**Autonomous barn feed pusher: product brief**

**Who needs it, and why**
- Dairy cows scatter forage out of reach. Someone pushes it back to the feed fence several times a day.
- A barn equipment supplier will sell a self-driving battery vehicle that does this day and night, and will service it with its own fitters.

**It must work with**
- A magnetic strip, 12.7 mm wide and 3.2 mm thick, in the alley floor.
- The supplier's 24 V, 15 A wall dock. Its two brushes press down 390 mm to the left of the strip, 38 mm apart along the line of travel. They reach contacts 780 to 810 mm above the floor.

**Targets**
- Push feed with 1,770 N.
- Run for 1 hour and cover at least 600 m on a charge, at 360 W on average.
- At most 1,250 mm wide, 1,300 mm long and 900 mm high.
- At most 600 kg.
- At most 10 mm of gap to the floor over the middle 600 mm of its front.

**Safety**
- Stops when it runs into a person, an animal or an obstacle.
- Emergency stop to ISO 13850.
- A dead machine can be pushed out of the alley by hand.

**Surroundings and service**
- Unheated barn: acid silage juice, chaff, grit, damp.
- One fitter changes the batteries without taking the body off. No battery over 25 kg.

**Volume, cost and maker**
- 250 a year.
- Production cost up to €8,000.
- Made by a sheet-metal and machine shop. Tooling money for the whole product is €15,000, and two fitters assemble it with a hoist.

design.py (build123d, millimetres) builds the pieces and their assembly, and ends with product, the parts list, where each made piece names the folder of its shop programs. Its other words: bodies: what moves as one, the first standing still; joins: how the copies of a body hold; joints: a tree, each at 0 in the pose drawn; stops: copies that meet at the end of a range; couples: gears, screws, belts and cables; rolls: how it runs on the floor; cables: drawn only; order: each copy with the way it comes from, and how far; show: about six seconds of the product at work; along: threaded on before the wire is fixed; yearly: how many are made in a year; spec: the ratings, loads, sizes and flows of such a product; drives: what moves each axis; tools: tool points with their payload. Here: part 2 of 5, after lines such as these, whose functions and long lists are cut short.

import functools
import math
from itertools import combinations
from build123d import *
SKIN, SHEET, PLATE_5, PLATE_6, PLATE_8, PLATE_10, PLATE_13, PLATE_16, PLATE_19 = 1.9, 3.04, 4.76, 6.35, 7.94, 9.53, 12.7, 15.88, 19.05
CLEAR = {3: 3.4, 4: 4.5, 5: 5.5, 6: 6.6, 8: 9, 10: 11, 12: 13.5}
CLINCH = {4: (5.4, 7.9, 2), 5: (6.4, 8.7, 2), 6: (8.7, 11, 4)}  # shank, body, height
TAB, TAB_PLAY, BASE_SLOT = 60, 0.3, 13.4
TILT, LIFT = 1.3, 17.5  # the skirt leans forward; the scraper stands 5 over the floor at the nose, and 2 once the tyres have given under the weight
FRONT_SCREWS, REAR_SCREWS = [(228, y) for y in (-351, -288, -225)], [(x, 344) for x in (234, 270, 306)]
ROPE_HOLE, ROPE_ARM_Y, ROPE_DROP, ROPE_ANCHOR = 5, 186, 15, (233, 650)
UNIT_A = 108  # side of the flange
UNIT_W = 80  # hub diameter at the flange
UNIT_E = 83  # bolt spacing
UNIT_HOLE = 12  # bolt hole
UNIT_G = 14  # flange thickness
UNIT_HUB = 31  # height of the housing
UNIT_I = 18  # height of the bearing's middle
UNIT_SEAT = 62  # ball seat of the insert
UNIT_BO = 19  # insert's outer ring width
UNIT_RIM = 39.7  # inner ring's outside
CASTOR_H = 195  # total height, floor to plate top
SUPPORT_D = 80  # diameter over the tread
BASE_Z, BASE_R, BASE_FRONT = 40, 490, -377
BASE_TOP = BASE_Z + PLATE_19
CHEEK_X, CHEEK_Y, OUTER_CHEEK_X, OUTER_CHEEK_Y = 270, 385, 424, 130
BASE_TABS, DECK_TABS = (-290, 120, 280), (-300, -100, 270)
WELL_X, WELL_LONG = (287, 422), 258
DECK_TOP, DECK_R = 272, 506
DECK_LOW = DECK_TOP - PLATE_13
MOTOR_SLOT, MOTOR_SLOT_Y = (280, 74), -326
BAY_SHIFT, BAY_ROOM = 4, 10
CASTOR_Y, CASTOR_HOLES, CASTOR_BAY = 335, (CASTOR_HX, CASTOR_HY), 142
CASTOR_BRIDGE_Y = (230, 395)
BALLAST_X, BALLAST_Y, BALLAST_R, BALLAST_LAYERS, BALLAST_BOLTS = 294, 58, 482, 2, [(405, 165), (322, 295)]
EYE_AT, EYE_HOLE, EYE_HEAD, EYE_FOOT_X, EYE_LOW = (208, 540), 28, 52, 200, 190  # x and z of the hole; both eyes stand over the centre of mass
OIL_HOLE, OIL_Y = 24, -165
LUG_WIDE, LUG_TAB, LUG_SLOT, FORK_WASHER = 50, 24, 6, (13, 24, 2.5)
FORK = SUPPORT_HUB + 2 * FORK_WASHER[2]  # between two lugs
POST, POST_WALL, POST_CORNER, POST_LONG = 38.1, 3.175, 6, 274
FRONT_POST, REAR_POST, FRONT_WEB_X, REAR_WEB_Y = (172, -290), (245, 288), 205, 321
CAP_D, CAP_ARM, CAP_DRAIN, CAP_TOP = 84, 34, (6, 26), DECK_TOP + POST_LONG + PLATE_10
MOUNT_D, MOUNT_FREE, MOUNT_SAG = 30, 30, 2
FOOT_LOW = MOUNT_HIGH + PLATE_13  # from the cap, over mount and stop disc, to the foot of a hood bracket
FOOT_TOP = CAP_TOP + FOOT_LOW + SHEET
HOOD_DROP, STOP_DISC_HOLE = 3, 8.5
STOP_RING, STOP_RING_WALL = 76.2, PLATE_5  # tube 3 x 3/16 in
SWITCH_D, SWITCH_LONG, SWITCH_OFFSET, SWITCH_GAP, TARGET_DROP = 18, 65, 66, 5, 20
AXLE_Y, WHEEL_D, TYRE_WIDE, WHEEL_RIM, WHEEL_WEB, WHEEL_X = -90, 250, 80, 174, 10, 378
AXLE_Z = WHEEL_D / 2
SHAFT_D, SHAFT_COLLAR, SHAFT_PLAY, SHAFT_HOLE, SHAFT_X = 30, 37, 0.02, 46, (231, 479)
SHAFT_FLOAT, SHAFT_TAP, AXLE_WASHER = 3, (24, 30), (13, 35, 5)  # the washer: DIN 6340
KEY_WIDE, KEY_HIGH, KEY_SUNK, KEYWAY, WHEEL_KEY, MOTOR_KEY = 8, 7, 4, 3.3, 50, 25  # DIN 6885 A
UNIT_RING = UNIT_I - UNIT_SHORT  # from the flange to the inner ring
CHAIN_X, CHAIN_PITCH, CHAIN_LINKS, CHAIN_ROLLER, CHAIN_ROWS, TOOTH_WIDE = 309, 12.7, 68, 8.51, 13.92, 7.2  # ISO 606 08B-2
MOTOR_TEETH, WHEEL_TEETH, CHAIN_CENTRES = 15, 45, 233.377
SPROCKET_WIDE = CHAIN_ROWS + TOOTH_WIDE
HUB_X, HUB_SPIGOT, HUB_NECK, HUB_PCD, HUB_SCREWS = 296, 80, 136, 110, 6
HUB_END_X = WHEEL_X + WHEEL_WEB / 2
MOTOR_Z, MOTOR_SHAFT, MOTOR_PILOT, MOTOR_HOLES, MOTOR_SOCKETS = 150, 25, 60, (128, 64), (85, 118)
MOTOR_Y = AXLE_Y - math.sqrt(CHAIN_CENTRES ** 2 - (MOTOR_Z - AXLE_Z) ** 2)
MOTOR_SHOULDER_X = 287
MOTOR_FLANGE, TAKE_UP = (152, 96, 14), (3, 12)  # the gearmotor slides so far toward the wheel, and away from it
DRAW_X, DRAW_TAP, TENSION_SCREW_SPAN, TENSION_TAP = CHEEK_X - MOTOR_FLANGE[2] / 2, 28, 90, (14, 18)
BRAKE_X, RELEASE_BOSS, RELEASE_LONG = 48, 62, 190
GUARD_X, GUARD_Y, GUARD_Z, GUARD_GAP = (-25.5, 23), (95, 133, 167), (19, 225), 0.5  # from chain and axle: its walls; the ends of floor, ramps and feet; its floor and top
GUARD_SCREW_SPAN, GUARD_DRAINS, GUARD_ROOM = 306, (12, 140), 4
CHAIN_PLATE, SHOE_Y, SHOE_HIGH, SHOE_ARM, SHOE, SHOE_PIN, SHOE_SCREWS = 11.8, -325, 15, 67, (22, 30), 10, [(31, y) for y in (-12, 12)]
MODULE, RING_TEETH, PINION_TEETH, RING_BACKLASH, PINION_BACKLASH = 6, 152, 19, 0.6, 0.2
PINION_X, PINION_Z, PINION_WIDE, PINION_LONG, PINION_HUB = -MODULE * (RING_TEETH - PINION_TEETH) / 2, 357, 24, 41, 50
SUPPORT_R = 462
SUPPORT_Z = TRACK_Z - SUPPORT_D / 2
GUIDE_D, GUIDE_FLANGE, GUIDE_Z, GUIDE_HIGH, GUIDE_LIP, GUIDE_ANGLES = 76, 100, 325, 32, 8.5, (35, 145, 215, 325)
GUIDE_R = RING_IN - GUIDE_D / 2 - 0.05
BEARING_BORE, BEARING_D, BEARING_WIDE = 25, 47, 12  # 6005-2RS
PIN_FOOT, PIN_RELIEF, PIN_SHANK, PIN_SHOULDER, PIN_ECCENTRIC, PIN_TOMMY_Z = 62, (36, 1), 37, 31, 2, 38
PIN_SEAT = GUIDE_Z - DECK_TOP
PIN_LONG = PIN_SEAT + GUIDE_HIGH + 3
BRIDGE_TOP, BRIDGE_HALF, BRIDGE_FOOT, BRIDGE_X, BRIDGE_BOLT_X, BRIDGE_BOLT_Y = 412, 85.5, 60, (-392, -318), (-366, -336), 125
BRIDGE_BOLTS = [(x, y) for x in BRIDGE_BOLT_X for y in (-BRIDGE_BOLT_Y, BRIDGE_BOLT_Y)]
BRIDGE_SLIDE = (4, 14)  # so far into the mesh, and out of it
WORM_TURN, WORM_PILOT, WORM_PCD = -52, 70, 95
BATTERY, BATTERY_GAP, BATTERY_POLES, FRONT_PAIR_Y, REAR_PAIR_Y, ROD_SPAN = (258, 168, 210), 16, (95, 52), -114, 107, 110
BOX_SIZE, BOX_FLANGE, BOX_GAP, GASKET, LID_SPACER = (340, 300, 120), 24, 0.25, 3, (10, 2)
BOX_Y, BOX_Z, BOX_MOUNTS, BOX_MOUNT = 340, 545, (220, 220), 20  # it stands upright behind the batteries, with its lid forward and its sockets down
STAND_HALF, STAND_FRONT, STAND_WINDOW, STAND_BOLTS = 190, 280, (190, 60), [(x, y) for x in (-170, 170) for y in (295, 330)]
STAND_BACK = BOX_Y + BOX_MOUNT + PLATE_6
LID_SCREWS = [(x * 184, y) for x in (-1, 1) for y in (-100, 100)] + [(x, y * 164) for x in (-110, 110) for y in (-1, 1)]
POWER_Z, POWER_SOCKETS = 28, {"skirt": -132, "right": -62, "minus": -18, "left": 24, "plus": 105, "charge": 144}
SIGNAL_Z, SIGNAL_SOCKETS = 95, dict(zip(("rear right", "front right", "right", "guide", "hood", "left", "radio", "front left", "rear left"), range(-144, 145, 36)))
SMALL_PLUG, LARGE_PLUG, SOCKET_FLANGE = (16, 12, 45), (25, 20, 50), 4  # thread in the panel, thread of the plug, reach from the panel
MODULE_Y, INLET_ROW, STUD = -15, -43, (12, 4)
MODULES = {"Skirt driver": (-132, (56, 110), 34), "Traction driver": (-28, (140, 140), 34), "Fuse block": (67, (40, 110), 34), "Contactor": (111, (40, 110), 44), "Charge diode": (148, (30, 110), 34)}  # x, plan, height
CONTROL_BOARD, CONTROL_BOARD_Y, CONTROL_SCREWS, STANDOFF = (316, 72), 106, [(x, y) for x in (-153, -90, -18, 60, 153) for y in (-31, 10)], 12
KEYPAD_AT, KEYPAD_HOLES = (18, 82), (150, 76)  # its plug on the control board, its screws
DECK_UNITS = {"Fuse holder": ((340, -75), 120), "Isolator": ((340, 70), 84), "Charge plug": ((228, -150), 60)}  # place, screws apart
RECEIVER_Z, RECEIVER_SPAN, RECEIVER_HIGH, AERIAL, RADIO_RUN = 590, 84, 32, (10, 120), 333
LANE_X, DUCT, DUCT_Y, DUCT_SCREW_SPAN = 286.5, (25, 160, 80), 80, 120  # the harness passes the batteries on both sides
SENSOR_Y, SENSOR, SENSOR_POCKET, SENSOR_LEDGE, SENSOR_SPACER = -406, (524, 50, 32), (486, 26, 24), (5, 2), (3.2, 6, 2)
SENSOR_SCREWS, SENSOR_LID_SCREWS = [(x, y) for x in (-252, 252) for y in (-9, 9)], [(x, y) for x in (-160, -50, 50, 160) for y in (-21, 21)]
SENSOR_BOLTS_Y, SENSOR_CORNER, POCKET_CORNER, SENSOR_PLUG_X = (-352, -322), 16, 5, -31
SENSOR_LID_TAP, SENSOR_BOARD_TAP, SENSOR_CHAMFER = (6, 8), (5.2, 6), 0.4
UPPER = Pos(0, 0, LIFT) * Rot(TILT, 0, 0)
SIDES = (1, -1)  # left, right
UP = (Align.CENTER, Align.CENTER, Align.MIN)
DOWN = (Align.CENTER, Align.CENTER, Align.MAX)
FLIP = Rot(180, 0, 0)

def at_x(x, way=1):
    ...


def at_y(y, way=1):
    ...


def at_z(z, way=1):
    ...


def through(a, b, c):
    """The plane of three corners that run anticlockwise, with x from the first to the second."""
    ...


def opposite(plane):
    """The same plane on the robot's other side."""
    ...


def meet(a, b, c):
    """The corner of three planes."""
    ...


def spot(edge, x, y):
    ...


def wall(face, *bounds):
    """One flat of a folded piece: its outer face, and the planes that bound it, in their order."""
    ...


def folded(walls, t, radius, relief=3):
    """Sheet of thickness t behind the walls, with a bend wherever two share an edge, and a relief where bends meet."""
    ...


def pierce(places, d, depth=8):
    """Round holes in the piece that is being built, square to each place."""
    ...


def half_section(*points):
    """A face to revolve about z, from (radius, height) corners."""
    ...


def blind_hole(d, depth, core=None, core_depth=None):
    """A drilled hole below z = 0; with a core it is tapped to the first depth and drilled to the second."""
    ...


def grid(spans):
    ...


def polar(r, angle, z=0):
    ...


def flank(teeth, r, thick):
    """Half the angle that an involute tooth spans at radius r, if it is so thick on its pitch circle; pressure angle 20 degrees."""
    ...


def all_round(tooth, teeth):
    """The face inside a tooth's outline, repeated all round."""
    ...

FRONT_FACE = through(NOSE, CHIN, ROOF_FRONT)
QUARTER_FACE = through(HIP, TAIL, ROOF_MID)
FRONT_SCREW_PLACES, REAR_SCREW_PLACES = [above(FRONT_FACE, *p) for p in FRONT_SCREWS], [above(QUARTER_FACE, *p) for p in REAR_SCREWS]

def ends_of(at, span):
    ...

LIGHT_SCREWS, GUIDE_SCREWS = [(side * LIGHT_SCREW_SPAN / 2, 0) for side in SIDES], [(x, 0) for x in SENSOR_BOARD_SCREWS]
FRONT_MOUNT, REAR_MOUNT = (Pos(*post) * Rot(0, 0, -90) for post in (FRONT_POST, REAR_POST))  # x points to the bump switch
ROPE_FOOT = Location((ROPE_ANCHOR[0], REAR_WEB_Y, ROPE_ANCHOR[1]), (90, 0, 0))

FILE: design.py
def make_hood_bracket(walls, screws, mount, *rope_holes):  # between a spring mount and the hood
    with BuildPart() as bracket:
        add(folded(walls, SHEET, SHEET))
        pierce(screws, CLINCH[6][0])
        for at in rope_holes:
            pierce([at], ROPE_HOLE)
        pierce([Pos(0, 0, FOOT_TOP) * mount], CLEAR[8])
        pierce([Pos(0, 0, FOOT_TOP) * mount * Pos(SWITCH_OFFSET, 0)], CLEAR[10])  # for the bump switch's target
    return bracket.part


@functools.cache
def make_front_left_bracket():
    seat, web, foot = FRONT_FACE.offset(-SKIN), at_x(FRONT_WEB_X, -1), at_z(FOOT_TOP)
    front, back = at_y(FRONT_POST[1] - SWITCH_OFFSET - 16), at_y(FRONT_SCREWS[-1][1] + 14)
    walls = [wall(web, seat, front, foot, back), wall(seat, web, front, at_x(FRONT_SCREWS[0][0] + 13), back), wall(foot, web, front, at_x(FRONT_POST[0] - 26), back)]
    return make_hood_bracket(walls, FRONT_SCREW_PLACES, FRONT_MOUNT)


@functools.cache
def make_rear_left_bracket():
    seat, web, foot = QUARTER_FACE.offset(-SKIN), at_y(REAR_WEB_Y, -1), at_z(FOOT_TOP)
    inner, outer = at_x(REAR_SCREWS[0][0] - 13), at_x(REAR_SCREWS[-1][0] + 13)
    walls = [wall(web, seat, inner, foot, outer), wall(seat, web, inner, at_y(REAR_SCREWS[0][1] + 13), outer), wall(foot, web, inner, at_y(REAR_POST[1] - SWITCH_OFFSET - 16), outer)]
    return make_hood_bracket(walls, REAR_SCREW_PLACES, REAR_MOUNT, ROPE_FOOT)


def make_front_right_bracket():
    with BuildPart() as bracket:
        add(make_front_left_bracket())
        mirror(about=Plane.YZ, mode=Mode.REPLACE)
    return bracket.part


def make_rear_right_bracket():
    with BuildPart() as bracket:
        add(make_rear_left_bracket())
        mirror(about=Plane.YZ, mode=Mode.REPLACE)
    return bracket.part


# ================================================================ frame: one weldment, located by tabs and slots
CHEEK_MID, OUTER_CHEEK_MID = CHEEK_X + PLATE_13 / 2, OUTER_CHEEK_X + PLATE_13 / 2
CASTOR_BRIDGE_MID = sum(CASTOR_BRIDGE_Y) / 2
LEAN = Location((0, LIFT, 0), TILT)  # the deck's frame, seen from the side
PAIRS = [(FRONT_PAIR_Y, 2 * BATTERY[1] + BATTERY_GAP, BATTERY[0]), (REAR_PAIR_Y, 2 * BATTERY[0] + BATTERY_GAP, BATTERY[1])]  # middle, width, length
RODS = [(0, y + side * ROD_SPAN / 2) for y, _, _ in PAIRS for side in SIDES]
EYE_Y = REAR_PAIR_Y + BAY_SHIFT - BATTERY[1] / 2 - BAY_ROOM  # the front edge of the rear batteries' opening
TENSION_SCREWS = [MOTOR_Z + side * TENSION_SCREW_SPAN / 2 for side in SIDES]
SENSOR_BOLTS = [(x, y) for x, _ in SENSOR_SCREWS[::2] for y in SENSOR_BOLTS_Y]
GUARD_SCREWS = [(side * CHAIN_X, AXLE_Y + end * GUARD_SCREW_SPAN / 2) for side in SIDES for end in SIDES]
SHOE_BOLTS = [(side * (CHAIN_X + x), SHOE_Y + y) for side in SIDES for x, y in SHOE_SCREWS]
LUGS = [Rot(0, 0, 90 * k) * Pos(SUPPORT_R + side * (FORK + PLATE_10) / 2, 0) for k in range(4) for side in SIDES]
GUIDES = [Rot(0, 0, angle) * Pos(GUIDE_R, 0) for angle in GUIDE_ANGLES]
DECK_UNIT_SCREWS = [(x, y + side * span / 2) for (x, y), span in DECK_UNITS.values() for side in SIDES]
DUCT_SCREWS = [(x, DUCT_Y + y) for x, y in grid((2 * LANE_X, DUCT_SCREW_SPAN))]


def mirrored(points):
    return [(side * x, y) for side in SIDES for x, y in points]


def holes(points, d):
    """Round holes in the sketch that is being drawn."""
    with Locations(*points):
        Circle(d / 2, mode=Mode.SUBTRACT)


def make_base_plate():
    with BuildPart() as base:
        with BuildSketch():
            Circle(BASE_R)
            with Locations((0, BASE_FRONT)):
                Rectangle(2 * BASE_R, BASE_R, align=(Align.CENTER, Align.MAX), mode=Mode.SUBTRACT)
            with Locations((0, CASTOR_Y + BASE_R / 2)):  # the castor's bay
                SlotCenterToCenter(BASE_R, 2 * CASTOR_BAY, rotation=90, mode=Mode.SUBTRACT)
            with Locations(*mirrored([(sum(WELL_X) / 2, AXLE_Y)])):  # wheel wells
                RectangleRounded(WELL_X[1] - WELL_X[0], WELL_LONG, 6, mode=Mode.SUBTRACT)
            with Locations(*mirrored([(110, MOTOR_Y + 10)])):  # lets feed fall out
                SlotOverall(150, 40, mode=Mode.SUBTRACT)
            with Locations(*mirrored([(CHEEK_MID, y) for y in BASE_TABS])):
                Rectangle(BASE_SLOT, TAB + 2 * TAB_PLAY, mode=Mode.SUBTRACT)
            holes(mirrored(BALLAST_BOLTS), 12)
            holes(RODS, 8)
            holes(SENSOR_BOLTS + GUARD_SCREWS + SHOE_BOLTS, 6)
        extrude(amount=PLATE_19)
    return base.part


def cheek_outline(front, back):
    """From the base plate up to the leaning deck; x is the robot's y, and y its z."""
    top = Plane(UPPER).offset(DECK_LOW)
    Polygon((front, BASE_TOP), (back, BASE_TOP), *((y, meet(top, at_x(0), at_y(y)).Z) for y in (back, front)), align=None)


def bearing_holes():
    holes([(AXLE_Y, AXLE_Z)], SHAFT_HOLE)
    holes([(AXLE_Y + y, AXLE_Z + z) for y, z in grid((UNIT_E, UNIT_E))], 10)


def make_inner_cheek():
    with BuildPart() as cheek:
        with BuildSketch():
            cheek_outline(-CHEEK_Y, CHEEK_Y)
            with Locations(*[(y, BASE_TOP) for y in BASE_TABS], *[LEAN * Pos(y, DECK_LOW) for y in DECK_TABS]):
                Rectangle(TAB, 20)
            with Locations((CASTOR_BRIDGE_MID, CASTOR_H + PLATE_13 / 2)):
                Rectangle(TAB + TAB_PLAY, PLATE_13 + TAB_PLAY, mode=Mode.SUBTRACT)
            with Locations((MOTOR_Y - 44, MOTOR_Z)):  # the gearmotor slides in from the front, and tensions the chain
                SlotCenterToCenter(100, MOTOR_PILOT + 0.6, mode=Mode.SUBTRACT)
            with Locations(*[(MOTOR_Y + y + (TAKE_UP[0] - TAKE_UP[1]) / 2, MOTOR_Z + z) for z, y in grid(MOTOR_HOLES)]):  # above and below the chain's runs
                SlotCenterToCenter(sum(TAKE_UP), CLEAR[8], mode=Mode.SUBTRACT)
            bearing_holes()
        extrude(amount=PLATE_13)
        with Locations(*[Location((-CHEEK_Y, z, PLATE_13 / 2), (0, -90, 0)) for z in TENSION_SCREWS]):
            add(blind_hole(6, TENSION_TAP[0], 5, TENSION_TAP[1]), mode=Mode.SUBTRACT)
    return cheek.part


def make_tension_plate():  # on the cheek's front edge; its draw screw pulls the gearmotor forward while the four motor screws are slack
    with BuildPart() as plate:
        with BuildSketch():
            with Locations(((DRAW_X - CHEEK_MID - 2) / 2, 0)):
                RectangleRounded(CHEEK_MID - DRAW_X + 22, TENSION_SCREW_SPAN + 20, 4)
            holes([(0, z - MOTOR_Z) for z in TENSION_SCREWS], CLEAR[6])
            holes([(DRAW_X - CHEEK_MID, 0)], CLEAR[8])
        extrude(amount=PLATE_6 / 2, both=True)
    return plate.part


def make_outer_cheek():
    with BuildPart() as cheek:
        with BuildSketch():
            cheek_outline(AXLE_Y - OUTER_CHEEK_Y, AXLE_Y + OUTER_CHEEK_Y)
            with Locations(LEAN * Pos(AXLE_Y, DECK_LOW)):
                Rectangle(TAB, 20)
            bearing_holes()
        extrude(amount=PLATE_13)
    return cheek.part


def make_castor_bridge():
    with BuildPart() as bridge:
        with BuildSketch():
            with Locations((0, CASTOR_BRIDGE_MID - CASTOR_Y)):
                Rectangle(2 * CHEEK_X, CASTOR_BRIDGE_Y[1] - CASTOR_BRIDGE_Y[0])
                Rectangle(2 * CHEEK_X + 20, TAB)
            holes(grid(CASTOR_HOLES), 10)
        extrude(amount=PLATE_13)
    return bridge.part


def make_deck():
    with BuildPart() as deck:
        with BuildSketch():
            Circle(DECK_R)
            for y, wide, long in PAIRS:  # the batteries drop in here
                with Locations((0, y + BAY_SHIFT)):
                    RectangleRounded(min(wide + 2 * BAY_ROOM, 2 * CHEEK_X), long + 2 * BAY_ROOM, 4, mode=Mode.SUBTRACT)
            with Locations(*mirrored([((EYE_FOOT_X + CHEEK_X - TAB_PLAY) / 2, EYE_Y)])):  # notches for the lifting eyes
                Rectangle(CHEEK_X - EYE_FOOT_X + TAB_PLAY, 2 * PLATE_13, mode=Mode.SUBTRACT)
            with Locations((0, MOTOR_SLOT_Y)):  # over the gearmotors' brakes and plugs
                SlotOverall(*MOTOR_SLOT, mode=Mode.SUBTRACT)
            with Locations(*mirrored([(CHEEK_MID, y) for y in DECK_TABS] + [(OUTER_CHEEK_MID, AXLE_Y)])):
                Rectangle(PLATE_13 + TAB_PLAY, TAB + TAB_PLAY, mode=Mode.SUBTRACT)
            with Locations(*LUGS):
                Rectangle(PLATE_10 + TAB_PLAY, LUG_TAB + TAB_PLAY, mode=Mode.SUBTRACT)
            with PolarLocations(SUPPORT_R, 4):  # the support wheels dip into these
                RectangleRounded(FORK, SUPPORT_D, 4, mode=Mode.SUBTRACT)
            holes(mirrored(BALLAST_BOLTS), 30)  # for the socket
            holes(mirrored([(CHAIN_X, OIL_Y)]), OIL_HOLE)  # the chains are oiled through these, from the hatch
            holes([at * Pos(0, PIN_ECCENTRIC) for at in GUIDES], 12)
            holes(BRIDGE_BOLTS, 10)
            holes(STAND_BOLTS, 8)
            holes(DECK_UNIT_SCREWS + DUCT_SCREWS, 5)
        extrude(amount=PLATE_13)
    return deck.part


def make_roller_lug():  # in its slot a support wheel is set 3 up or down, until the ring runs level and 2 under the guide rollers' flanges
    with BuildPart() as lug:
        with BuildSketch() as outline:
            Rectangle(LUG_WIDE, SUPPORT_Z - DECK_TOP + 20, align=(Align.CENTER, Align.MIN))
            fillet(outline.vertices().group_by(Axis.Y)[-1], 16)
            Rectangle(LUG_TAB, 20)
            with Locations((0, SUPPORT_Z - DECK_TOP)):
                SlotCenterToCenter(LUG_SLOT, 12.3, rotation=90, mode=Mode.SUBTRACT)
        extrude(amount=PLATE_10 / 2, both=True)
    return lug.part


def make_hood_post():
    with BuildPart() as post:
        with BuildSketch():
            RectangleRounded(POST, POST, POST_CORNER)
            RectangleRounded(POST - 2 * POST_WALL, POST - 2 * POST_WALL, POST_CORNER - POST_WALL, mode=Mode.SUBTRACT)
        extrude(amount=POST_LONG)
    return post.part


def make_post_cap():
    with BuildPart() as cap:
        with BuildSketch():
            Circle(CAP_D / 2)
            with Locations((SWITCH_OFFSET / 2, 0)):
                SlotCenterToCenter(SWITCH_OFFSET, CAP_ARM)
            holes([(0, 0)], 8)
            holes([(-CAP_DRAIN[1], 0)], CAP_DRAIN[0])
            holes([(SWITCH_OFFSET, 0)], SWITCH_D + 0.5)
        extrude(amount=PLATE_10)
    return cap.part


STOP_RING_HIGH = FOOT_LOW - HOOD_DROP


def make_stop_ring():  # the hood's stop disc meets it after 18 sideways, and the bracket's foot after 3 downward; the rim is then still clear of the skirt
    with BuildPart() as ring:
        with BuildSketch():
            Circle(STOP_RING / 2)
            Circle(STOP_RING / 2 - STOP_RING_WALL, mode=Mode.SUBTRACT)
        extrude(amount=STOP_RING_HIGH)
    return ring.part


def make_stop_disc():  # between a rubber mount and its bracket
    with BuildPart() as disc:
        with BuildSketch():
            Circle(MOUNT_D / 2)
            holes([(0, 0)], STOP_DISC_HOLE)
        extrude(amount=PLATE_13)
    return disc.part


def make_lifting_eye():
    """Welded to the deck's notch and, below it, to the cheek. With twice its share of the weight on a leg at 30 degrees, it bears under 90 MPa."""
    (x, z), r = EYE_AT, EYE_HEAD / 2
    with BuildPart() as eye:
        with BuildSketch():
            Polygon((CHEEK_X - 20, EYE_LOW), (CHEEK_X, EYE_LOW), (CHEEK_X, DECK_TOP + 10), (x + r, z - r), (x + r, z), (x - r, z), (x - r, z - r), (EYE_FOOT_X, DECK_TOP + 10), (EYE_FOOT_X, DECK_LOW - 10), align=None)
            with Locations(EYE_AT):
                Circle(r)
            holes([EYE_AT], EYE_HOLE)
        extrude(amount=PLATE_13 / 2, both=True)
    return eye.part


def make_ballast_plate():
    with BuildPart() as plate:
        with BuildSketch() as outline:
            Circle(BALLAST_R)
            with Locations((BALLAST_X, BALLAST_Y)):
                Rectangle(BALLAST_R, BALLAST_R, align=(Align.MIN, Align.MIN), mode=Mode.INTERSECT)
            fillet(outline.vertices(), 8)
            holes(BALLAST_BOLTS, 14)
        extrude(amount=PLATE_19 / 2, both=True)
    return plate.part


def make_chain_guard():
    """A trough round the chain's lowest part. Its inner wall bears under the base plate; its outer wall rises through the well, between chain and tyre."""
    (flat, ramp, end), (low, top) = GUARD_Y, GUARD_Z
    floor, foot, inner, outer = at_z(low, -1), at_z(BASE_Z - SHEET, -1), at_x(GUARD_X[0], -1), at_x(GUARD_X[1])
    ramps = [Plane((0, side * flat, low), z_dir=(0, side * (BASE_Z - SHEET - low), flat - ramp)) for side in SIDES]
    edges, ends = [face.offset(-SHEET - GUARD_GAP) for face in (inner, outer)], [at_y(side * (WELL_LONG / 2 - GUARD_ROOM)) for side in SIDES]
    walls = [wall(floor, inner, ramps[0], outer, ramps[1]), wall(inner, floor, ramps[0], at_z(BASE_Z - GUARD_GAP), ramps[1]), wall(outer, floor, ramps[0], ends[0], at_z(top), ends[1], ramps[1])]
    for side, slope in zip(SIDES, ramps):
        walls += [wall(slope, floor, edges[0], foot, edges[1]), wall(foot, slope, edges[0], at_y(side * end), edges[1])]
    with BuildPart() as guard:
        add(folded(walls, SHEET, SHEET))
        with BuildSketch(Plane((GUARD_X[1], 0, top), (0, 0, 1), (1, 0, 0))):  # it goes up past the hub
            SlotCenterToCenter(2 * (top - AXLE_Z), HUB_NECK + 2 * GUARD_ROOM)
        extrude(amount=-SHEET, mode=Mode.SUBTRACT)
        pierce(ends_of(Pos(0, 0, low) * Rot(0, 0, 90), GUARD_DRAINS[1]), GUARD_DRAINS[0])
        pierce(ends_of(Pos(0, 0, BASE_Z) * Rot(0, 0, 90), GUARD_SCREW_SPAN), CLEAR[6] + 0.4)
    return guard.part


def make_tray(wide, long, lip, t, rods, ends=True):
    floor = at_z(0, -1)
    sides = [at_y(-long / 2, -1), at_x(wide / 2), at_y(long / 2), at_x(-wide / 2, -1)]
    lips = [wall(sides[k], floor, sides[k - 1].offset(-ends * (t + 1)), at_z(lip), sides[(k + 1) % 4].offset(-ends * (t + 1))) for k in range(0, 4, 1 if ends else 2)]
    with BuildPart() as tray:
        add(folded([wall(floor, *sides), *lips], t, t))
        pierce([Pos(p) for p in rods], CLEAR[8])
    return tray.part


TRAY_ROOM = 4 * SKIN + 0.4


def make_front_tray():
    return make_tray(PAIRS[0][1] + TRAY_ROOM, PAIRS[0][2] + TRAY_ROOM, 25, SKIN, [(0, side * ROD_SPAN / 2) for side in SIDES])


def make_rear_tray():  # the cheeks close its ends
    return make_tray(PAIRS[1][1] - 20, PAIRS[1][2] + TRAY_ROOM, 25, SKIN, [(0, side * ROD_SPAN / 2) for side in SIDES], False)


def make_battery_clamp():  # lies over the gap between two batteries
    return make_tray(ROD_SPAN + 40, 48, 18, SHEET, [(side * ROD_SPAN / 2, 0) for side in SIDES], False)


# ================================================================ wheel and skirt drives
HUB_SEAT = CHAIN_X + SPROCKET_WIDE / 2 - HUB_X  # along the hub, from its inner end
HUB_LONG = HUB_END_X - HUB_X
HUB_FACE = HUB_LONG - WHEEL_WEB
HUB_HOLES, WHEEL_HOLES = ([polar(HUB_PCD / 2, start + 360 * k / HUB_SCREWS) for k in range(HUB_SCREWS)] for start in (180 / HUB_SCREWS, 0))
HUB_TAP, HUB_DRILL = 18, 23
HUB_OUTSIDE = [(HUB_SPIGOT / 2 - 1, 0), (HUB_SPIGOT / 2, 1), (HUB_SPIGOT / 2, HUB_SEAT), (HUB_NECK / 2 - 1, HUB_SEAT), (HUB_NECK / 2, HUB_SEAT + 1),
               (HUB_NECK / 2, HUB_FACE - 1), (HUB_NECK / 2 - 1, HUB_FACE), (HUB_SPIGOT / 2, HUB_FACE), (HUB_SPIGOT / 2, HUB_LONG - 1), (HUB_SPIGOT / 2 - 1, HUB_LONG)]
HUB_INSIDE = [(SHAFT_D / 2 + 1, HUB_LONG), (SHAFT_D / 2, HUB_LONG - 1), (SHAFT_D / 2, 1), (SHAFT_D / 2 + 1, 0)]


def keyway(bore):
    """A hub's keyway along z, on the +x side."""
    Box(bore / 2 + KEYWAY, KEY_WIDE, 400, align=(Align.MIN, Align.CENTER, Align.CENTER), mode=Mode.SUBTRACT)


def key_floor(d, z):
    """The floor of a shaft's key seat, on the +x side; its own x runs along the shaft."""
    return Plane((d / 2 - KEY_SUNK, 0, z), (0, 0, 1), (1, 0, 0))


def make_wheel_hub():  # the sprocket is bolted to one face and the wheel to the other
    with BuildPart() as hub:
        revolve(half_section(*HUB_OUTSIDE, *HUB_INSIDE), Axis.Z)
        keyway(SHAFT_D)
        with Locations(*[Pos(p) * Pos(0, 0, HUB_SEAT) * FLIP for p in HUB_HOLES], *[Pos(p) * Pos(0, 0, HUB_FACE) for p in WHEEL_HOLES]):
            add(blind_hole(8, HUB_TAP, 6.8, HUB_DRILL), mode=Mode.SUBTRACT)
    return hub.part


SHAFT_LONG, COLLAR = SHAFT_X[1] - SHAFT_X[0], (HUB_END_X - SHAFT_X[0], OUTER_CHEEK_X + PLATE_13 + UNIT_RING - SHAFT_FLOAT - SHAFT_X[0])
SHAFT_KEY_Z = (HUB_X + HUB_END_X) / 2 - SHAFT_X[0]
JOURNAL = (SHAFT_D - SHAFT_PLAY) / 2
SHAFT_OUTSIDE = [(JOURNAL - 1, 0), (JOURNAL, 1), (JOURNAL, COLLAR[0]), (SHAFT_COLLAR / 2 - 0.5, COLLAR[0]), (SHAFT_COLLAR / 2, COLLAR[0] + 0.5),
                 (SHAFT_COLLAR / 2, COLLAR[1] - 0.5), (SHAFT_COLLAR / 2 - 0.5, COLLAR[1]), (JOURNAL, COLLAR[1]), (JOURNAL, SHAFT_LONG - 1), (JOURNAL - 1, SHAFT_LONG)]


def make_wheel_shaft():
    """The end screw clamps the inner bearing's ring, the spacer and the hub against the collar. The outer bearing finds its own place on the journal, 3 either way; its grub screws are tightened last."""
    with BuildPart() as shaft:
        revolve(half_section((0, 0), *SHAFT_OUTSIDE, (0, SHAFT_LONG)), Axis.Z)
        with BuildSketch(key_floor(SHAFT_D, SHAFT_KEY_Z)):
            SlotOverall(WHEEL_KEY, KEY_WIDE)
        extrude(amount=KEY_HIGH, mode=Mode.SUBTRACT)
        with Locations(FLIP):
            add(blind_hole(12, SHAFT_TAP[0], 10.3, SHAFT_TAP[1]), mode=Mode.SUBTRACT)
    return shaft.part


SPACER_LONG, SPACER_BORE, SPACER_CHAMFER = HUB_X - CHEEK_X + UNIT_RING, SHAFT_D + 0.2, 0.5


def make_wheel_spacer():
    with BuildPart() as spacer:
        with BuildSketch():
            Circle(SHAFT_COLLAR / 2)
            Circle(SPACER_BORE / 2, mode=Mode.SUBTRACT)
        extrude(amount=SPACER_LONG)
        chamfer(spacer.edges().filter_by(GeomType.CIRCLE), SPACER_CHAMFER)
    return spacer.part


PINION_TIP = MODULE * (PINION_TEETH / 2 + 1)
PINION_OUTSIDE = [(PINION_TIP - 1, 0), (PINION_TIP, 1), (PINION_TIP, PINION_WIDE - 1), (PINION_TIP - 1, PINION_WIDE), (PINION_HUB / 2, PINION_WIDE), (PINION_HUB / 2, PINION_LONG - 1), (PINION_HUB / 2 - 1, PINION_LONG)]
PINION_INSIDE = [(MOTOR_SHAFT / 2 + 0.5, PINION_LONG), (MOTOR_SHAFT / 2, PINION_LONG - 0.5), (MOTOR_SHAFT / 2, 0.5), (MOTOR_SHAFT / 2 + 0.5, 0)]


def root_point(slope):
    """Where the rounded tip of the hob touches the root, at a slope from its crest; the gap's middle lies on +x."""
    pitch_r, tip, pressure = MODULE * PINION_TEETH / 2, MODULE / 4, math.radians(20)
    land = math.pi * MODULE / 4 + PINION_BACKLASH / 2 - MODULE * math.tan(pressure) - tip / math.cos(pressure)
    aside = MODULE * math.tan(math.radians(slope))
    return (Vector(pitch_r - MODULE, aside) + polar(tip, 180 - slope)).rotate(Axis.Z, math.degrees((land - aside) / pitch_r))


def make_pinion():
    root = [root_point(slope) for slope in range(0, 71, 10)]
    radii = [root[-1].length + (PINION_TIP + 0.2 - root[-1].length) * (k / 6) ** 1.5 for k in range(1, 7)]
    involute = [root[-1], *(polar(r, 180 / PINION_TEETH - flank(PINION_TEETH, r, math.pi * MODULE / 2 - PINION_BACKLASH)) for r in radii)]
    with BuildSketch() as gap:
        with BuildLine():
            ThreePointArc(Vector(root[0].length), Vector(root[0].length).rotate(Axis.Z, 0.5), root[0])
            Spline(*root)
            Spline(*involute)
            Line(involute[-1], (PINION_TIP + 4, 0))
            mirror(about=Plane.XZ)
        make_face()
    with BuildPart() as pinion:
        revolve(half_section(*PINION_OUTSIDE, *PINION_INSIDE), Axis.Z)
        with BuildSketch():
            with PolarLocations(0, PINION_TEETH, 180 / PINION_TEETH):
                add(gap.sketch)
        extrude(amount=PINION_WIDE, mode=Mode.SUBTRACT)
        keyway(MOTOR_SHAFT)
    return pinion.part


ROLLER_SEAT, ROLLER_WAIST, ROLLER_TREAD = (BEARING_D - 0.02) / 2, 21, GUIDE_HIGH - GUIDE_LIP
ROLLER_OUTSIDE = [(GUIDE_D / 2 - 2, 0), (GUIDE_D / 2, 4), (GUIDE_D / 2, ROLLER_TREAD), (GUIDE_FLANGE / 2 - 1, ROLLER_TREAD), (GUIDE_FLANGE / 2, ROLLER_TREAD + 1), (GUIDE_FLANGE / 2, GUIDE_HIGH - 1), (GUIDE_FLANGE / 2 - 1, GUIDE_HIGH)]
ROLLER_BORE = [(ROLLER_SEAT + 0.5, 0), (ROLLER_SEAT, 0.5), (ROLLER_SEAT, BEARING_WIDE), (ROLLER_WAIST, BEARING_WIDE)]  # from either end


def make_guide_roller():  # centres the track ring, and its flange holds the ring down; the feed's push gives 420 MPa on the tread, and 520 with the drive's full torque
    with BuildPart() as roller:
        revolve(half_section(*ROLLER_OUTSIDE, *[(r, GUIDE_HIGH - z) for r, z in ROLLER_BORE], *ROLLER_BORE[::-1]), Axis.Z)
    return roller.part


PIN_JOURNAL, CLIP_Z, CLIP_GROOVE = (BEARING_BORE + 0.012) / 2, PIN_SEAT + GUIDE_HIGH, (23.9, 1.3)  # DIN 471 25 x 1.2
PIN_OUTSIDE = [(PIN_FOOT / 2 - 0.5, 0), (PIN_FOOT / 2, 0.5), (PIN_FOOT / 2, 12), (PIN_SHANK / 2, 30), (PIN_SHANK / 2, PIN_SEAT - 6), (PIN_SHOULDER / 2, PIN_SEAT - 3), (PIN_SHOULDER / 2, PIN_SEAT), (PIN_JOURNAL, PIN_SEAT), (PIN_JOURNAL, PIN_LONG - 0.8), (PIN_JOURNAL - 0.5, PIN_LONG)]
PIN_HOLE, TOMMY = 12.5, (8, 7)


def make_guide_pin():  # turned on its bolt, it sets the roller against the ring; it stands on the rim of its foot, which the bolt's 35 kN keep shut up to 360 N m
    with BuildPart() as pin:
        revolve(half_section((0, 0), *PIN_OUTSIDE, (0, PIN_LONG)), Axis.Z)
        with BuildSketch(Plane.XY.offset(CLIP_Z)):
            Circle(BEARING_BORE)
            Circle(CLIP_GROOVE[0] / 2, mode=Mode.SUBTRACT)
        extrude(amount=CLIP_GROOVE[1], mode=Mode.SUBTRACT)
        round_bar(PIN_RELIEF[0], 0, PIN_RELIEF[1], mode=Mode.SUBTRACT)
        pierce([Pos(0, PIN_ECCENTRIC)], PIN_HOLE, PIN_LONG)
        with Locations(Location((0, -PIN_SHANK / 2, PIN_TOMMY_Z), (90, 0, 0))):  # for a hook spanner
            add(blind_hole(*TOMMY), mode=Mode.SUBTRACT)
    return pin.part


WORM_HOLES = [polar(WORM_PCD / 2, 45 + 90 * k) for k in range(4)]

def make_drive_bridge():  # carries the skirt's gearmotor over the ring; its slots set the mesh, and let the pinion right out of it, so that the skirt turns by hand
    top, foot = at_z(BRIDGE_TOP), at_z(DECK_TOP + PLATE_8)
    outer, inner = map(at_x, BRIDGE_X)
    legs = [at_y(side * BRIDGE_HALF, side) for side in SIDES]
    walls = [wall(top, at_x(PINION_X - 62), legs[0], inner, legs[1])]
    for side, leg in zip(SIDES, legs):
        walls += [wall(leg, top, outer, foot, inner), wall(foot, leg, outer, at_y(side * (BRIDGE_HALF + BRIDGE_FOOT)), inner)]
    with BuildPart() as bridge:
        add(folded(walls, PLATE_8, 10))
        motor = Pos(PINION_X, 0, BRIDGE_TOP) * Rot(0, 0, WORM_TURN)
        pierce([motor], WORM_PILOT + 0.4)
        pierce([motor * Pos(p) for p in WORM_HOLES], CLEAR[8])
        with BuildSketch(foot):
            with Locations(*[((sum(BRIDGE_BOLT_X) + BRIDGE_SLIDE[0] - BRIDGE_SLIDE[1]) / 2, side * BRIDGE_BOLT_Y) for side in SIDES]):
                SlotCenterToCenter(BRIDGE_BOLT_X[1] - BRIDGE_BOLT_X[0] + sum(BRIDGE_SLIDE), CLEAR[10])
        extrude(amount=-PLATE_8, mode=Mode.SUBTRACT)
    return bridge.part


# ================================================================ housings of the electrics
BOX_PLACE = Pos(0, BOX_Y, BOX_Z) * Rot(90, 0, 0)
RECEIVER_PLACE = Plane((SIGNAL_SOCKETS["radio"], STAND_BACK, RECEIVER_Z), (0, 0, 1), (0, 1, 0)).location
RECEIVER_SCREWS = [RECEIVER_PLACE * Pos(0, side * RECEIVER_SPAN / 2) for side in SIDES]


def make_box_stand():
    web, foot = at_y(STAND_BACK), at_z(DECK_TOP, -1)
    knee, peak = Vector(STAND_HALF, STAND_BACK, DECK_TOP + 40), Vector(BOX_MOUNTS[0] / 2 + 20, STAND_BACK, BOX_Z + BOX_MOUNTS[1] / 2 + 20)
    edge, slope = at_x(STAND_HALF), through(knee, peak, peak + Vector(0, 1, 0))
    with BuildPart() as stand:
        add(folded([wall(web, foot, edge, slope, at_z(peak.Z), opposite(slope), opposite(edge)), wall(foot, web, edge, at_y(STAND_FRONT), opposite(edge))], PLATE_6, 8))
        with BuildSketch(Plane((0, STAND_BACK, RADIO_RUN), (1, 0, 0), (0, 1, 0))):  # cable way
            RectangleRounded(*STAND_WINDOW, 20)
        extrude(amount=-PLATE_6, mode=Mode.SUBTRACT)
        pierce([BOX_PLACE * Pos(x, y, -BOX_MOUNT) for x, y in grid(BOX_MOUNTS)], CLEAR[6])
        pierce(RECEIVER_SCREWS, 5)
        pierce([Pos(x, y, DECK_TOP) for x, y in STAND_BOLTS], CLEAR[8])
    return stand.part


BOX_FRONT = Plane((0, -BOX_SIZE[1] / 2, 0), (1, 0, 0), (0, -1, 0))
POWER_PLACES = {name: spot(BOX_FRONT, x, POWER_Z) for name, x in POWER_SOCKETS.items()}
SIGNAL_PLACES = {name: spot(BOX_FRONT, x, SIGNAL_Z) for name, x in SIGNAL_SOCKETS.items()}
CONNECTORS = {"Signal": [at for name, at in SIGNAL_PLACES.items() if name != "hood"], "Hood": [SIGNAL_PLACES["hood"]],
              "Power": [POWER_PLACES[name] for name in ("skirt", "right", "left", "charge")], "Battery": [POWER_PLACES[name] for name in ("minus", "plus")]}
LARGE_SOCKETS = CONNECTORS["Hood"] + CONNECTORS["Power"] + CONNECTORS["Battery"]
KEYPAD_PLACE = Plane((KEYPAD_AT[0], BOX_SIZE[1] / 2, BOX_SIZE[2] / 2), (1, 0, 0), (0, 1, 0)).location  # on top, under the hatch
KEYPAD_SCREWS = [KEYPAD_PLACE * Pos(p) for p in grid(KEYPAD_HOLES)]


def module_holes(size):
    return grid((size[0] - 14, size[1] - 12)) if size[0] > 100 else [(0, side * (size[1] / 2 - 6)) for side in SIDES]


MODULE_SCREWS = [(x + dx, MODULE_Y + dy) for x, size, _ in MODULES.values() for dx, dy in module_holes(size)]
CONTROL_POSTS = [(x, CONTROL_BOARD_Y + y) for x, y in CONTROL_SCREWS]


def make_control_box():  # corners and mitres are shut with a bead of polyurethane, which is not drawn
    wide, long, high = BOX_SIZE
    floor, top = at_z(0, -1), at_z(high - SHEET, -1)
    sides = [at_y(-long / 2, -1), at_x(wide / 2), at_y(long / 2), at_x(-wide / 2, -1)]
    walls = [wall(floor, *sides)]
    for k, side in enumerate(sides):
        others = [sides[(k + way) % 4] for way in SIDES]
        ends = [other.offset(-SHEET - BOX_GAP) for other in others]
        mitres = [Plane(meet(side, other, top), z_dir=side.z_dir - other.z_dir).offset(BOX_GAP / 2) for other in others]
        walls += [wall(side, floor, ends[0], top, ends[1]), wall(top, side, mitres[0], side.offset(BOX_FLANGE), mitres[1])]
    with BuildPart() as box:
        add(folded(walls, SHEET, SHEET))
        pierce(LARGE_SOCKETS, LARGE_PLUG[0] + 0.2)
        pierce(CONNECTORS["Signal"], SMALL_PLUG[0] + 0.2)
        pierce([Pos(p) for p in grid(BOX_MOUNTS)], CLEAR[6])
        pierce([Pos(p) for p in MODULE_SCREWS] + KEYPAD_SCREWS, CLINCH[4][0])
        pierce([KEYPAD_PLACE], 30)
        pierce([Pos(p) for p in CONTROL_POSTS], 4.2)
        pierce([Pos(x, y, high) for x, y in LID_SCREWS], CLINCH[5][0])
    return box.part


LID_SIZE = (BOX_SIZE[0] + 2 * BOX_FLANGE, BOX_SIZE[1] + 2 * BOX_FLANGE)


def make_box_lid():
    with BuildPart() as lid:
        with BuildSketch():
            RectangleRounded(*LID_SIZE, 4)
            holes(LID_SCREWS, CLEAR[5] + 0.5)
        extrude(amount=SHEET)
    return lid.part


def make_box_gasket():  # screwed down onto its spacers, the lid squeezes it by a third
    with BuildPart() as gasket:
        with BuildSketch():
            RectangleRounded(*LID_SIZE, 4)
            RectangleRounded(*BOX_SIZE[:2], 3, mode=Mode.SUBTRACT)
            holes(LID_SCREWS, LID_SPACER[0] + 0.4)
        extrude(amount=GASKET)
    return gasket.part


SENSOR_FLOOR = SENSOR[2] - SENSOR_POCKET[2]
SENSOR_SEAT, SEAT_CORNER = [size + 2 * SENSOR_LEDGE[0] for size in SENSOR_POCKET[:2]], POCKET_CORNER + SENSOR_LEDGE[0]


def make_sensor_trough():  # anodised, so that resin bonds to it; the board stands on spacers and is potted all round once tested. The resin is not drawn
    with BuildPart() as trough:
        with BuildSketch():
            RectangleRounded(*SENSOR[:2], SENSOR_CORNER)
        extrude(amount=SENSOR[2])
        chamfer(trough.edges().filter_by(Plane.XY), SENSOR_CHAMFER)
        with BuildSketch(Plane.XY.offset(SENSOR[2])):
            RectangleRounded(*SENSOR_POCKET[:2], POCKET_CORNER)
        extrude(amount=-SENSOR_POCKET[2], mode=Mode.SUBTRACT)
        with BuildSketch(Plane.XY.offset(SENSOR[2])):  # seat of the gasket
            RectangleRounded(*SENSOR_SEAT, SEAT_CORNER)
        extrude(amount=-SENSOR_LEDGE[1], mode=Mode.SUBTRACT)
        pierce([Pos(p) for p in SENSOR_SCREWS], 5, SENSOR[2])
        for points, z, (tapped, drilled) in ((SENSOR_LID_SCREWS, SENSOR[2], SENSOR_LID_TAP), (GUIDE_SCREWS, SENSOR_FLOOR, SENSOR_BOARD_TAP)):
            with Locations(*[(x, y, z) for x, y in points]):
                add(blind_hole(3, tapped, 2.5, drilled), mode=Mode.SUBTRACT)
    return trough.part


def make_sensor_gasket():  # screwed down onto the trough's rim, the lid squeezes it by a third
    with BuildPart() as gasket:
        with BuildSketch():
            RectangleRounded(*(size - 0.4 for size in SENSOR_SEAT), SEAT_CORNER)
            RectangleRounded(*SENSOR_POCKET[:2], POCKET_CORNER, mode=Mode.SUBTRACT)
        extrude(amount=GASKET)
    return gasket.part


def make_sensor_lid():
    with BuildPart() as lid:
        with BuildSketch():
            RectangleRounded(*SENSOR[:2], SENSOR_CORNER)
            holes(SENSOR_SCREWS, CLEAR[5])
            holes(SENSOR_LID_SCREWS, CLEAR[3])
            holes([(0, 0)], 16.2)
        extrude(amount=SHEET)
    return lid.part


def make_sensor_bracket():
    """A strap from the base plate's top to the sensor's lid; its slots set the sensor square."""
    front, back = SENSOR_Y - 19, SENSOR_BOLTS_Y[1] + 16
    with BuildPart() as bracket:
        with BuildSketch():
            with Locations((0, (front + back) / 2)):
                RectangleRounded(24, back - front, 10)
            holes([(0, SENSOR_Y + y) for _, y in SENSOR_SCREWS[:2]], CLEAR[5])
            with Locations(*[(0, y) for y in SENSOR_BOLTS_Y]):
                SlotCenterToCenter(6, CLEAR[6], rotation=90, mode=Mode.SUBTRACT)
        extrude(amount=PLATE_5)
    return bracket.part


# ================================================================ bought fasteners; a screw's head stands on z = 0
SOCKET = {3: 2.5, 4: 3, 5: 4, 6: 5, 8: 6}
SPANNER = {5: 8, 6: 10, 8: 13, 10: 16, 12: 18}
HEAD = {6: 4, 8: 5.3, 10: 6.4, 12: 7.5}


def hexagon(flats, low, high, mode=Mode.ADD):
    """A hexagonal prism in the piece that is being built."""
    extrude(Face(Wire.make_polygon([polar(flats / math.sqrt(3), 60 * k, low) for k in range(6)])), high - low, (0, 0, 1), mode=mode)


def round_bar(d, low, high, at=(0, 0), mode=Mode.ADD):
    with Locations((*at, low)):
        Cylinder(d / 2, high - low, align=UP, mode=mode)


def block(size, low, at=(0, 0), mode=Mode.ADD):
    with Locations((*at, low)):
        Box(*size, align=UP, mode=mode)


def domed(d, long, head, rim, high, crown):
    """The half section of a shank under a rounded head."""
    arc = Edge.make_three_point_arc((head / 2, 0, rim), (0.3 * head + 0.2 * crown, 0, rim + 0.55 * (high - rim)), (crown / 2, 0, high))
    return Face(Wire([arc, *Wire.make_polygon([(r, 0, z) for r, z in [(crown / 2, high), (0, high), (0, -long), (d / 2, -long), (d / 2, 0), (head / 2, 0), (head / 2, rim)]], close=False).edges()]))


@functools.cache
def make_cap_screw(d, long):  # ISO 4762
    with BuildPart() as screw:
        round_bar({4: 7, 5: 8.5, 6: 10, 8: 13}[d], 0, d)
        round_bar(d, -long, 0)
        hexagon(SOCKET[d], d / 2, d, Mode.SUBTRACT)
    return screw.part


@functools.cache
def make_button_screw(d, long):  # ISO 7380
    with BuildPart() as screw:
        revolve(domed(d, long, {5: 9.5, 6: 10.5, 8: 14}[d], 0.5, 0.55 * d, 0.8 * d), Axis.Z)
        hexagon(SOCKET[d] - 1, 0.2 * d, d, Mode.SUBTRACT)
    return screw.part


@functools.cache
def make_pan_screw(d, long):  # ISO 7045, and tapping screws
    with BuildPart() as screw:
        revolve(domed(d, long, round(1.89 * d, 1), 0.4 * d, 0.8 * d, d), Axis.Z)
        for size in ((d, 0.6, d), (0.6, d, d)):
            block(size, 0.4 * d, mode=Mode.SUBTRACT)
    return screw.part


@functools.cache
def make_countersunk_screw(long):  # ISO 10642 M4
    with BuildPart() as screw:
        revolve(half_section((0, 0), (4.48, 0), (2, -2.48), (2, -long), (0, -long)), Axis.Z)
        hexagon(2.5, -1.8, 0, Mode.SUBTRACT)
    return screw.part


@functools.cache
def make_bolt(d, long):  # ISO 4017
    with BuildPart() as bolt:
        hexagon(SPANNER[d], 0, HEAD[d])
        round_bar(d, -long, 0)
    return bolt.part


@functools.cache
def make_nut(d, high, flats=None, collar=0):
    with BuildPart() as nut:
        hexagon(flats or SPANNER[d], 0, high)
        if collar:
            round_bar(0.9 * SPANNER[d], high, high + collar)
        round_bar(d, 0, high + collar, mode=Mode.SUBTRACT)
    return nut.part


@functools.cache
def make_ring(bore, d, high):
    with BuildPart() as ring:
        round_bar(d, 0, high)
        round_bar(bore, 0, high, mode=Mode.SUBTRACT)
    return ring.part


def make_rod(d, long):
    with BuildPart() as rod:
        round_bar(d, -long, 0)
    return rod.part


@functools.cache
def make_clinch_nut(d):
    shank, body, high = CLINCH[d]
    with BuildPart() as nut:
        revolve(half_section((d / 2, -0.9), (shank / 2, -0.9), (shank / 2, 0), (body / 2, 0), (body / 2, high), (d / 2, high)), Axis.Z)
    return nut.part


@functools.cache
def make_rivet(grip):  # as set
    with BuildPart() as rivet:
        revolve(domed(4.8, grip, 9.5, 0.5, 1.6, 3), Axis.Z)
        revolve(half_section((0, -grip), (3.2, -grip), (3.5, -grip - 1.5), (2.4, -grip - 4.8), (0, -grip - 4.8)), Axis.Z)
        round_bar(2.6, 0.6, 2, mode=Mode.SUBTRACT)
    return rivet.part


def make_disc_spring():  # pressed from 1.55 to 1.2
    with BuildPart() as spring:
        revolve(half_section((5.1, 0.1), (10, 0), (10, 1.1), (5.1, 1.2)), Axis.Z)
    return spring.part


def make_circlip():
    with BuildPart() as clip:
        with BuildSketch():
            Circle(CLIP_GROOVE[0] / 2 + 2.7)
            with Locations((0, 14)):
                RectangleRounded(10, 4.6, 1.5)
                Rectangle(2, 8, mode=Mode.SUBTRACT)
            Circle(CLIP_GROOVE[0] / 2, mode=Mode.SUBTRACT)
            holes([(-3, 14.2), (3, 14.2)], 2)
        extrude(amount=1.2)
    return clip.part


def make_key(long):
    with BuildPart() as key:
        with BuildSketch():
            SlotOverall(long, KEY_WIDE)
        extrude(amount=KEY_HIGH)
    return key.part


# ================================================================ bought units of the drives
def make_drive_wheel():  # solid rubber, vulcanised on an iron centre, with two staggered rows of blocks
    r, half, blocks = WHEEL_D / 2, TYRE_WIDE / 2, 20
    side = [((HUB_SPIGOT + 0.1) / 2, WHEEL_WEB / 2), (WHEEL_RIM / 2 - 4, WHEEL_WEB / 2), (WHEEL_RIM / 2, half), (r - 16, half), (r, half - 4)]
    with BuildPart() as wheel:
        revolve(half_section(*[(x, -z) for x, z in side], *side[::-1]), Axis.Z)
        pierce([Pos(p) for p in WHEEL_HOLES], CLEAR[8])
        with BuildSketch(*[Plane(polar(r - 6, 180 * k / blocks), polar((-1) ** k, 180 * k / blocks + 90), polar(1, 180 * k / blocks)) for k in range(2 * blocks)]):
            Polygon((-3.5, half), (-3.5, 11), (-11, -2), (-7, -4), (0, 5), (7, -4), (11, -2), (3.5, 11), (3.5, half), align=None)
        extrude(amount=8, mode=Mode.SUBTRACT)
    return wheel.part


def pitch_radius(teeth):
    return CHAIN_PITCH / 2 / math.sin(math.pi / teeth)


def toothed_rows(teeth):
    """Both rows of a duplex sprocket, with a roller's seat on +x."""
    r, seat, step = pitch_radius(teeth), 0.51 * CHAIN_ROLLER, 360 / teeth
    land = math.degrees(0.8 / r)
    gap = [polar(r + 2.7, land - step / 2), Vector(r) + polar(seat, -112), Vector(r - seat), Vector(r) + polar(seat, 112), polar(r + 2.7, step / 2 - land)]
    with BuildLine() as tooth:
        Line(gap[0], gap[1])
        ThreePointArc(*gap[1:4])
        Polyline(gap[3], gap[4], gap[0].rotate(Axis.Z, step))
    return [Solid.extrude(all_round(tooth, teeth).translate((0, 0, side * CHAIN_ROWS / 2 - TOOTH_WIDE / 2)), (0, 0, TOOTH_WIDE)) for side in SIDES]


def make_wheel_sprocket():
    with BuildPart() as sprocket:
        add(toothed_rows(WHEEL_TEETH))
        Cylinder(pitch_radius(WHEEL_TEETH) - 8, SPROCKET_WIDE)
        pierce([Pos()], HUB_SPIGOT + 0.1, SPROCKET_WIDE)
        pierce([Pos(p) for p in HUB_HOLES], CLEAR[8], SPROCKET_WIDE)
    return sprocket.part


def make_motor_sprocket():
    with BuildPart() as sprocket:
        add(toothed_rows(MOTOR_TEETH))
        round_bar(46, MOTOR_SHOULDER_X - CHAIN_X, SPROCKET_WIDE / 2)
        pierce([Pos()], MOTOR_SHAFT, 40)
        keyway(MOTOR_SHAFT)
    return sprocket.part


def chain_pins():
    """Clockwise from the top of the motor's sprocket, which is at the origin; the wheel's is on +x."""
    r1, r2 = pitch_radius(MOTOR_TEETH), pitch_radius(WHEEL_TEETH)
    lean = math.degrees(math.asin((r2 - r1) / CHAIN_CENTRES))
    run, wrap, far = CHAIN_CENTRES * math.cos(math.radians(lean)) / CHAIN_PITCH, WHEEL_TEETH * (0.5 + lean / 180), Vector(CHAIN_CENTRES)
    return [polar(r1, 90 + lean) + polar(s * CHAIN_PITCH, lean) if s < run
            else far + polar(r2, 90 + lean - (s - run) * 360 / WHEEL_TEETH) if s < run + wrap
            else far + polar(r2, -90 - lean) - polar((s - run - wrap) * CHAIN_PITCH, -lean) if s < 2 * run + wrap
            else polar(r1, -90 - lean - (s - 2 * run - wrap) * 360 / MOTOR_TEETH) for s in range(CHAIN_LINKS)]


def make_chain():
    with BuildPart() as inner:
        for z in (-CHAIN_ROWS / 2, CHAIN_ROWS / 2):
            with BuildSketch(Plane.XY.offset(z - 5.65), Plane.XY.offset(z + 3.875)):
                SlotCenterToCenter(CHAIN_PITCH, CHAIN_PLATE)
            extrude(amount=1.775)
        for x in (-CHAIN_PITCH / 2, CHAIN_PITCH / 2):
            for z in (-CHAIN_ROWS / 2, CHAIN_ROWS / 2):
                round_bar(CHAIN_ROLLER, z - 3.875, z + 3.875, (x, 0))
            round_bar(4.6, -16, 16, (x, 0), Mode.SUBTRACT)
    with BuildPart() as outer:
        with BuildSketch(*(Plane.XY.offset(z - 0.775) for z in (-13.435, 0, 13.435))):
            SlotCenterToCenter(CHAIN_PITCH, 11)
        extrude(amount=1.55)
        for x in (-CHAIN_PITCH / 2, CHAIN_PITCH / 2):
            round_bar(4.45, -15.46, 15.46, (x, 0))
    pins = chain_pins()
    links = [Plane((p + q) / 2, q - p, (0, 0, 1)).location for p, q in zip(pins, pins[1:] + pins[:1])]
    return Compound([solid.moved(at) for k, at in enumerate(links) for solid in (outer if k % 2 else inner).solids()])


def make_tensioner_base():  # x points outward; the drum on its post holds the spring
    with BuildPart() as base:
        with BuildSketch():
            with Locations((SHOE[1] / 2 + 13, 0)):
                RectangleRounded(24, 40, 6)
            holes(SHOE_SCREWS, CLEAR[6])
        extrude(amount=4)
        with BuildSketch(Plane.YZ.offset(SHOE[1] / 2 + 1)):
            with Locations((0, SHOE_HIGH)):
                Circle(SHOE[0] / 2 + 1)
                Rectangle(SHOE[0] + 2, SHOE_HIGH, align=(Align.CENTER, Align.MAX))
        extrude(amount=8)
        with Locations((0, 0, SHOE_HIGH)):
            Cylinder(SHOE_PIN / 2, SHOE[1] + 2, rotation=(0, 90, 0))
    return base.part


def make_tensioner_arm():  # lifts the chain's slack run, and takes up 15 of stretch: the chain is set once, when it is new
    with BuildPart() as arm:
        with BuildSketch(Plane.YZ):
            with Locations((SHOE_ARM / 2, 0)):
                SlotCenterToCenter(SHOE_ARM, SHOE[0])
            holes([(0, 0)], SHOE_PIN + 0.1)
        extrude(amount=SHOE[1] / 2, both=True)
    return arm.part


DRAW_HOLES = [Location((0, side * MOTOR_FLANGE[1] / 2, DRAW_X - CHEEK_X), (-90 * side, 0, 0)) for side in SIDES]  # one for either hand
RELEASE = Location((RELEASE_BOSS, 0, BRAKE_X - CHEEK_X), (0, 90, 0))


def make_gearmotor():
    """z = 0 is its flange; x is up. Planetary gearbox, motor, brake and encoder follow one another toward -z."""
    with BuildPart() as case:
        with BuildSketch():
            RectangleRounded(*MOTOR_FLANGE[:2], 8)
        extrude(amount=-MOTOR_FLANGE[2])
        with BuildSketch(Plane.XY.offset(-204)):
            RectangleRounded(110, 110, 16)
        extrude(amount=112)
        for d, low, high in ((MOTOR_PILOT, 0, 4), (94, -92, -MOTOR_FLANGE[2]), (84, -240, -204), (58, -262, -240)):
            round_bar(d, low, high)
        block((26, 60, 62), sum(MOTOR_SOCKETS) / 2 - CHEEK_X - 31, (66, 0))  # terminal box, with a plug for power and one for brake and encoder
        for x, d in zip(MOTOR_SOCKETS, (24, 16)):
            with Locations(Location((79, 0, x - CHEEK_X), (0, 90, 0))):
                Cylinder(d / 2, 20, align=UP)
        with BuildSketch(Plane.XY.offset(BRAKE_X - CHEEK_X)):  # yoke of the brake's hand release, on two pins
            Circle(48)
            Circle(44, mode=Mode.SUBTRACT)
            Rectangle(10, 100)
            with Locations((-8, 0)):
                Rectangle(60, 110, align=(Align.MAX, Align.CENTER), mode=Mode.SUBTRACT)
        extrude(amount=7, both=True)
        with Locations(RELEASE):
            Cylinder(7, RELEASE_BOSS - 45, align=DOWN)
            Cylinder(4, 12, align=DOWN, mode=Mode.SUBTRACT)
        round_bar(35.1, -40, 4, mode=Mode.SUBTRACT)
        pierce([Pos(p) for p in grid(MOTOR_HOLES)], 8, MOTOR_FLANGE[2])
        pierce(DRAW_HOLES, 8, DRAW_TAP)
    return case.part


def make_release_lever():  # pulled 8 degrees outward, past centre, it holds the brake off and opens the stop loop, and the robot can be pushed; it stands at rest
    with BuildPart() as lever:
        round_bar(8, -10, 0)
        round_bar(10, 0, RELEASE_LONG - 20)
        with Locations((0, 0, RELEASE_LONG - 15)):
            Sphere(15)
    return lever.part


def make_output_shaft(shoulder, long):
    with BuildPart() as shaft:
        round_bar(35, -39.9, shoulder)
        round_bar(MOTOR_SHAFT - 0.02, shoulder, shoulder + long - 0.5)
        with BuildSketch(key_floor(MOTOR_SHAFT, shoulder + long / 2)):
            SlotOverall(MOTOR_KEY, KEY_WIDE)
        extrude(amount=KEY_HIGH, mode=Mode.SUBTRACT)
        round_bar(8, shoulder + long - 20, shoulder + long, mode=Mode.SUBTRACT)
    return shaft.part


WORM_OFFSET, WORM_HIGH, WORM_PLUG = 50, 52, 180


def make_worm_gearmotor():
    """z = 0 is its foot; the output points down and the motor along +x."""
    with BuildPart() as case:
        round_bar(WORM_PILOT, -3, 0)
        round_bar(120, 0, 16)
        round_bar(108, 16, 88)
        round_bar(70, 88, 94)
        block((120, 60, 64), WORM_HIGH - 32, (0, WORM_OFFSET))
        for d, start, end in ((96, 60, 70), (100, 70, 205), (84, 205, 220)):
            with Locations(Location((start, WORM_OFFSET, WORM_HIGH), (0, 90, 0))):
                Cylinder(d / 2, end - start, align=UP)
        round_bar(22, WORM_HIGH - 68, WORM_HIGH, (WORM_PLUG, WORM_OFFSET))
        round_bar(35.1, -3, 40, mode=Mode.SUBTRACT)
        pierce([Pos(p) for p in WORM_HOLES], 8, 15)
    return case.part


def make_rubber_mount(d, high, thread, stud):  # a stud below, a tapped hole above
    with BuildPart() as mount:
        revolve(half_section((0, -stud), (thread / 2, -stud), (thread / 2, 0), (d / 2, 0), (d / 2, 2), (0.46 * d, 0.2 * high), (0.46 * d, 0.8 * high), (d / 2, high - 2), (d / 2, high),
                             (thread / 2, high), (thread / 2, high - thread), (0, high - thread)), Axis.Z)
    return mount.part


# ================================================================ catalogue units
def make_unit_housing():
    with BuildPart() as housing:
        with BuildSketch():
            RectangleRounded(UNIT_A, UNIT_A, (UNIT_A - UNIT_E) / 2)
        extrude(amount=UNIT_G)
        fillet(housing.edges().group_by(Axis.Z)[-1], 1.5)
        with Locations((0, 0, UNIT_G)):
            Cone(UNIT_W / 2 - 0.5, 0.46 * UNIT_W, UNIT_HUB - UNIT_G, align=(Align.CENTER, Align.CENTER, Align.MIN))
        with Locations(Pos(0, 0, (UNIT_G + UNIT_HUB) / 2 + 1) * Rot(0, 0, -90) * Rot(0, 90, 0)):  # the grease nipple
            Cylinder(3.5, UNIT_W / 2 + 4, align=(Align.CENTER, Align.CENTER, Align.MIN))
            Cylinder(2.2, UNIT_W / 2 + 8, align=(Align.CENTER, Align.CENTER, Align.MIN))
        with Locations((0, 0, UNIT_I)):
            Sphere(UNIT_SEAT / 2 + 0.05, mode=Mode.SUBTRACT)  # the insert swivels in this seat
        with Locations((0, 0, UNIT_I / 2)):
            Box(UNIT_SEAT + 0.1, UNIT_BO + 0.6, UNIT_I, mode=Mode.SUBTRACT)  # the insert goes in here, turned on edge
        Cylinder(0.42 * UNIT_A, 0.7 * UNIT_G, mode=Mode.SUBTRACT)  # the back is hollow
        with GridLocations(UNIT_E, UNIT_E, 2, 2):
            Cylinder(UNIT_HOLE / 2, 3 * UNIT_G, mode=Mode.SUBTRACT)
    return housing.part


def make_unit_outer_ring():
    with BuildPart() as ring:
        Sphere(UNIT_SEAT / 2)
        Cylinder(UNIT_SEAT, UNIT_BO, mode=Mode.INTERSECT)
        Cylinder(UNIT_RIM / 2 + 0.05, UNIT_BO, mode=Mode.SUBTRACT)
        with Locations((0, 0, -UNIT_BO / 2), (0, 0, UNIT_BO / 2)):
            Cylinder(0.2 * UNIT_RIM + 0.3 * UNIT_SEAT, 2.4, mode=Mode.SUBTRACT)  # the seals lie a little deep
    return Pos(0, 0, UNIT_I) * ring.part
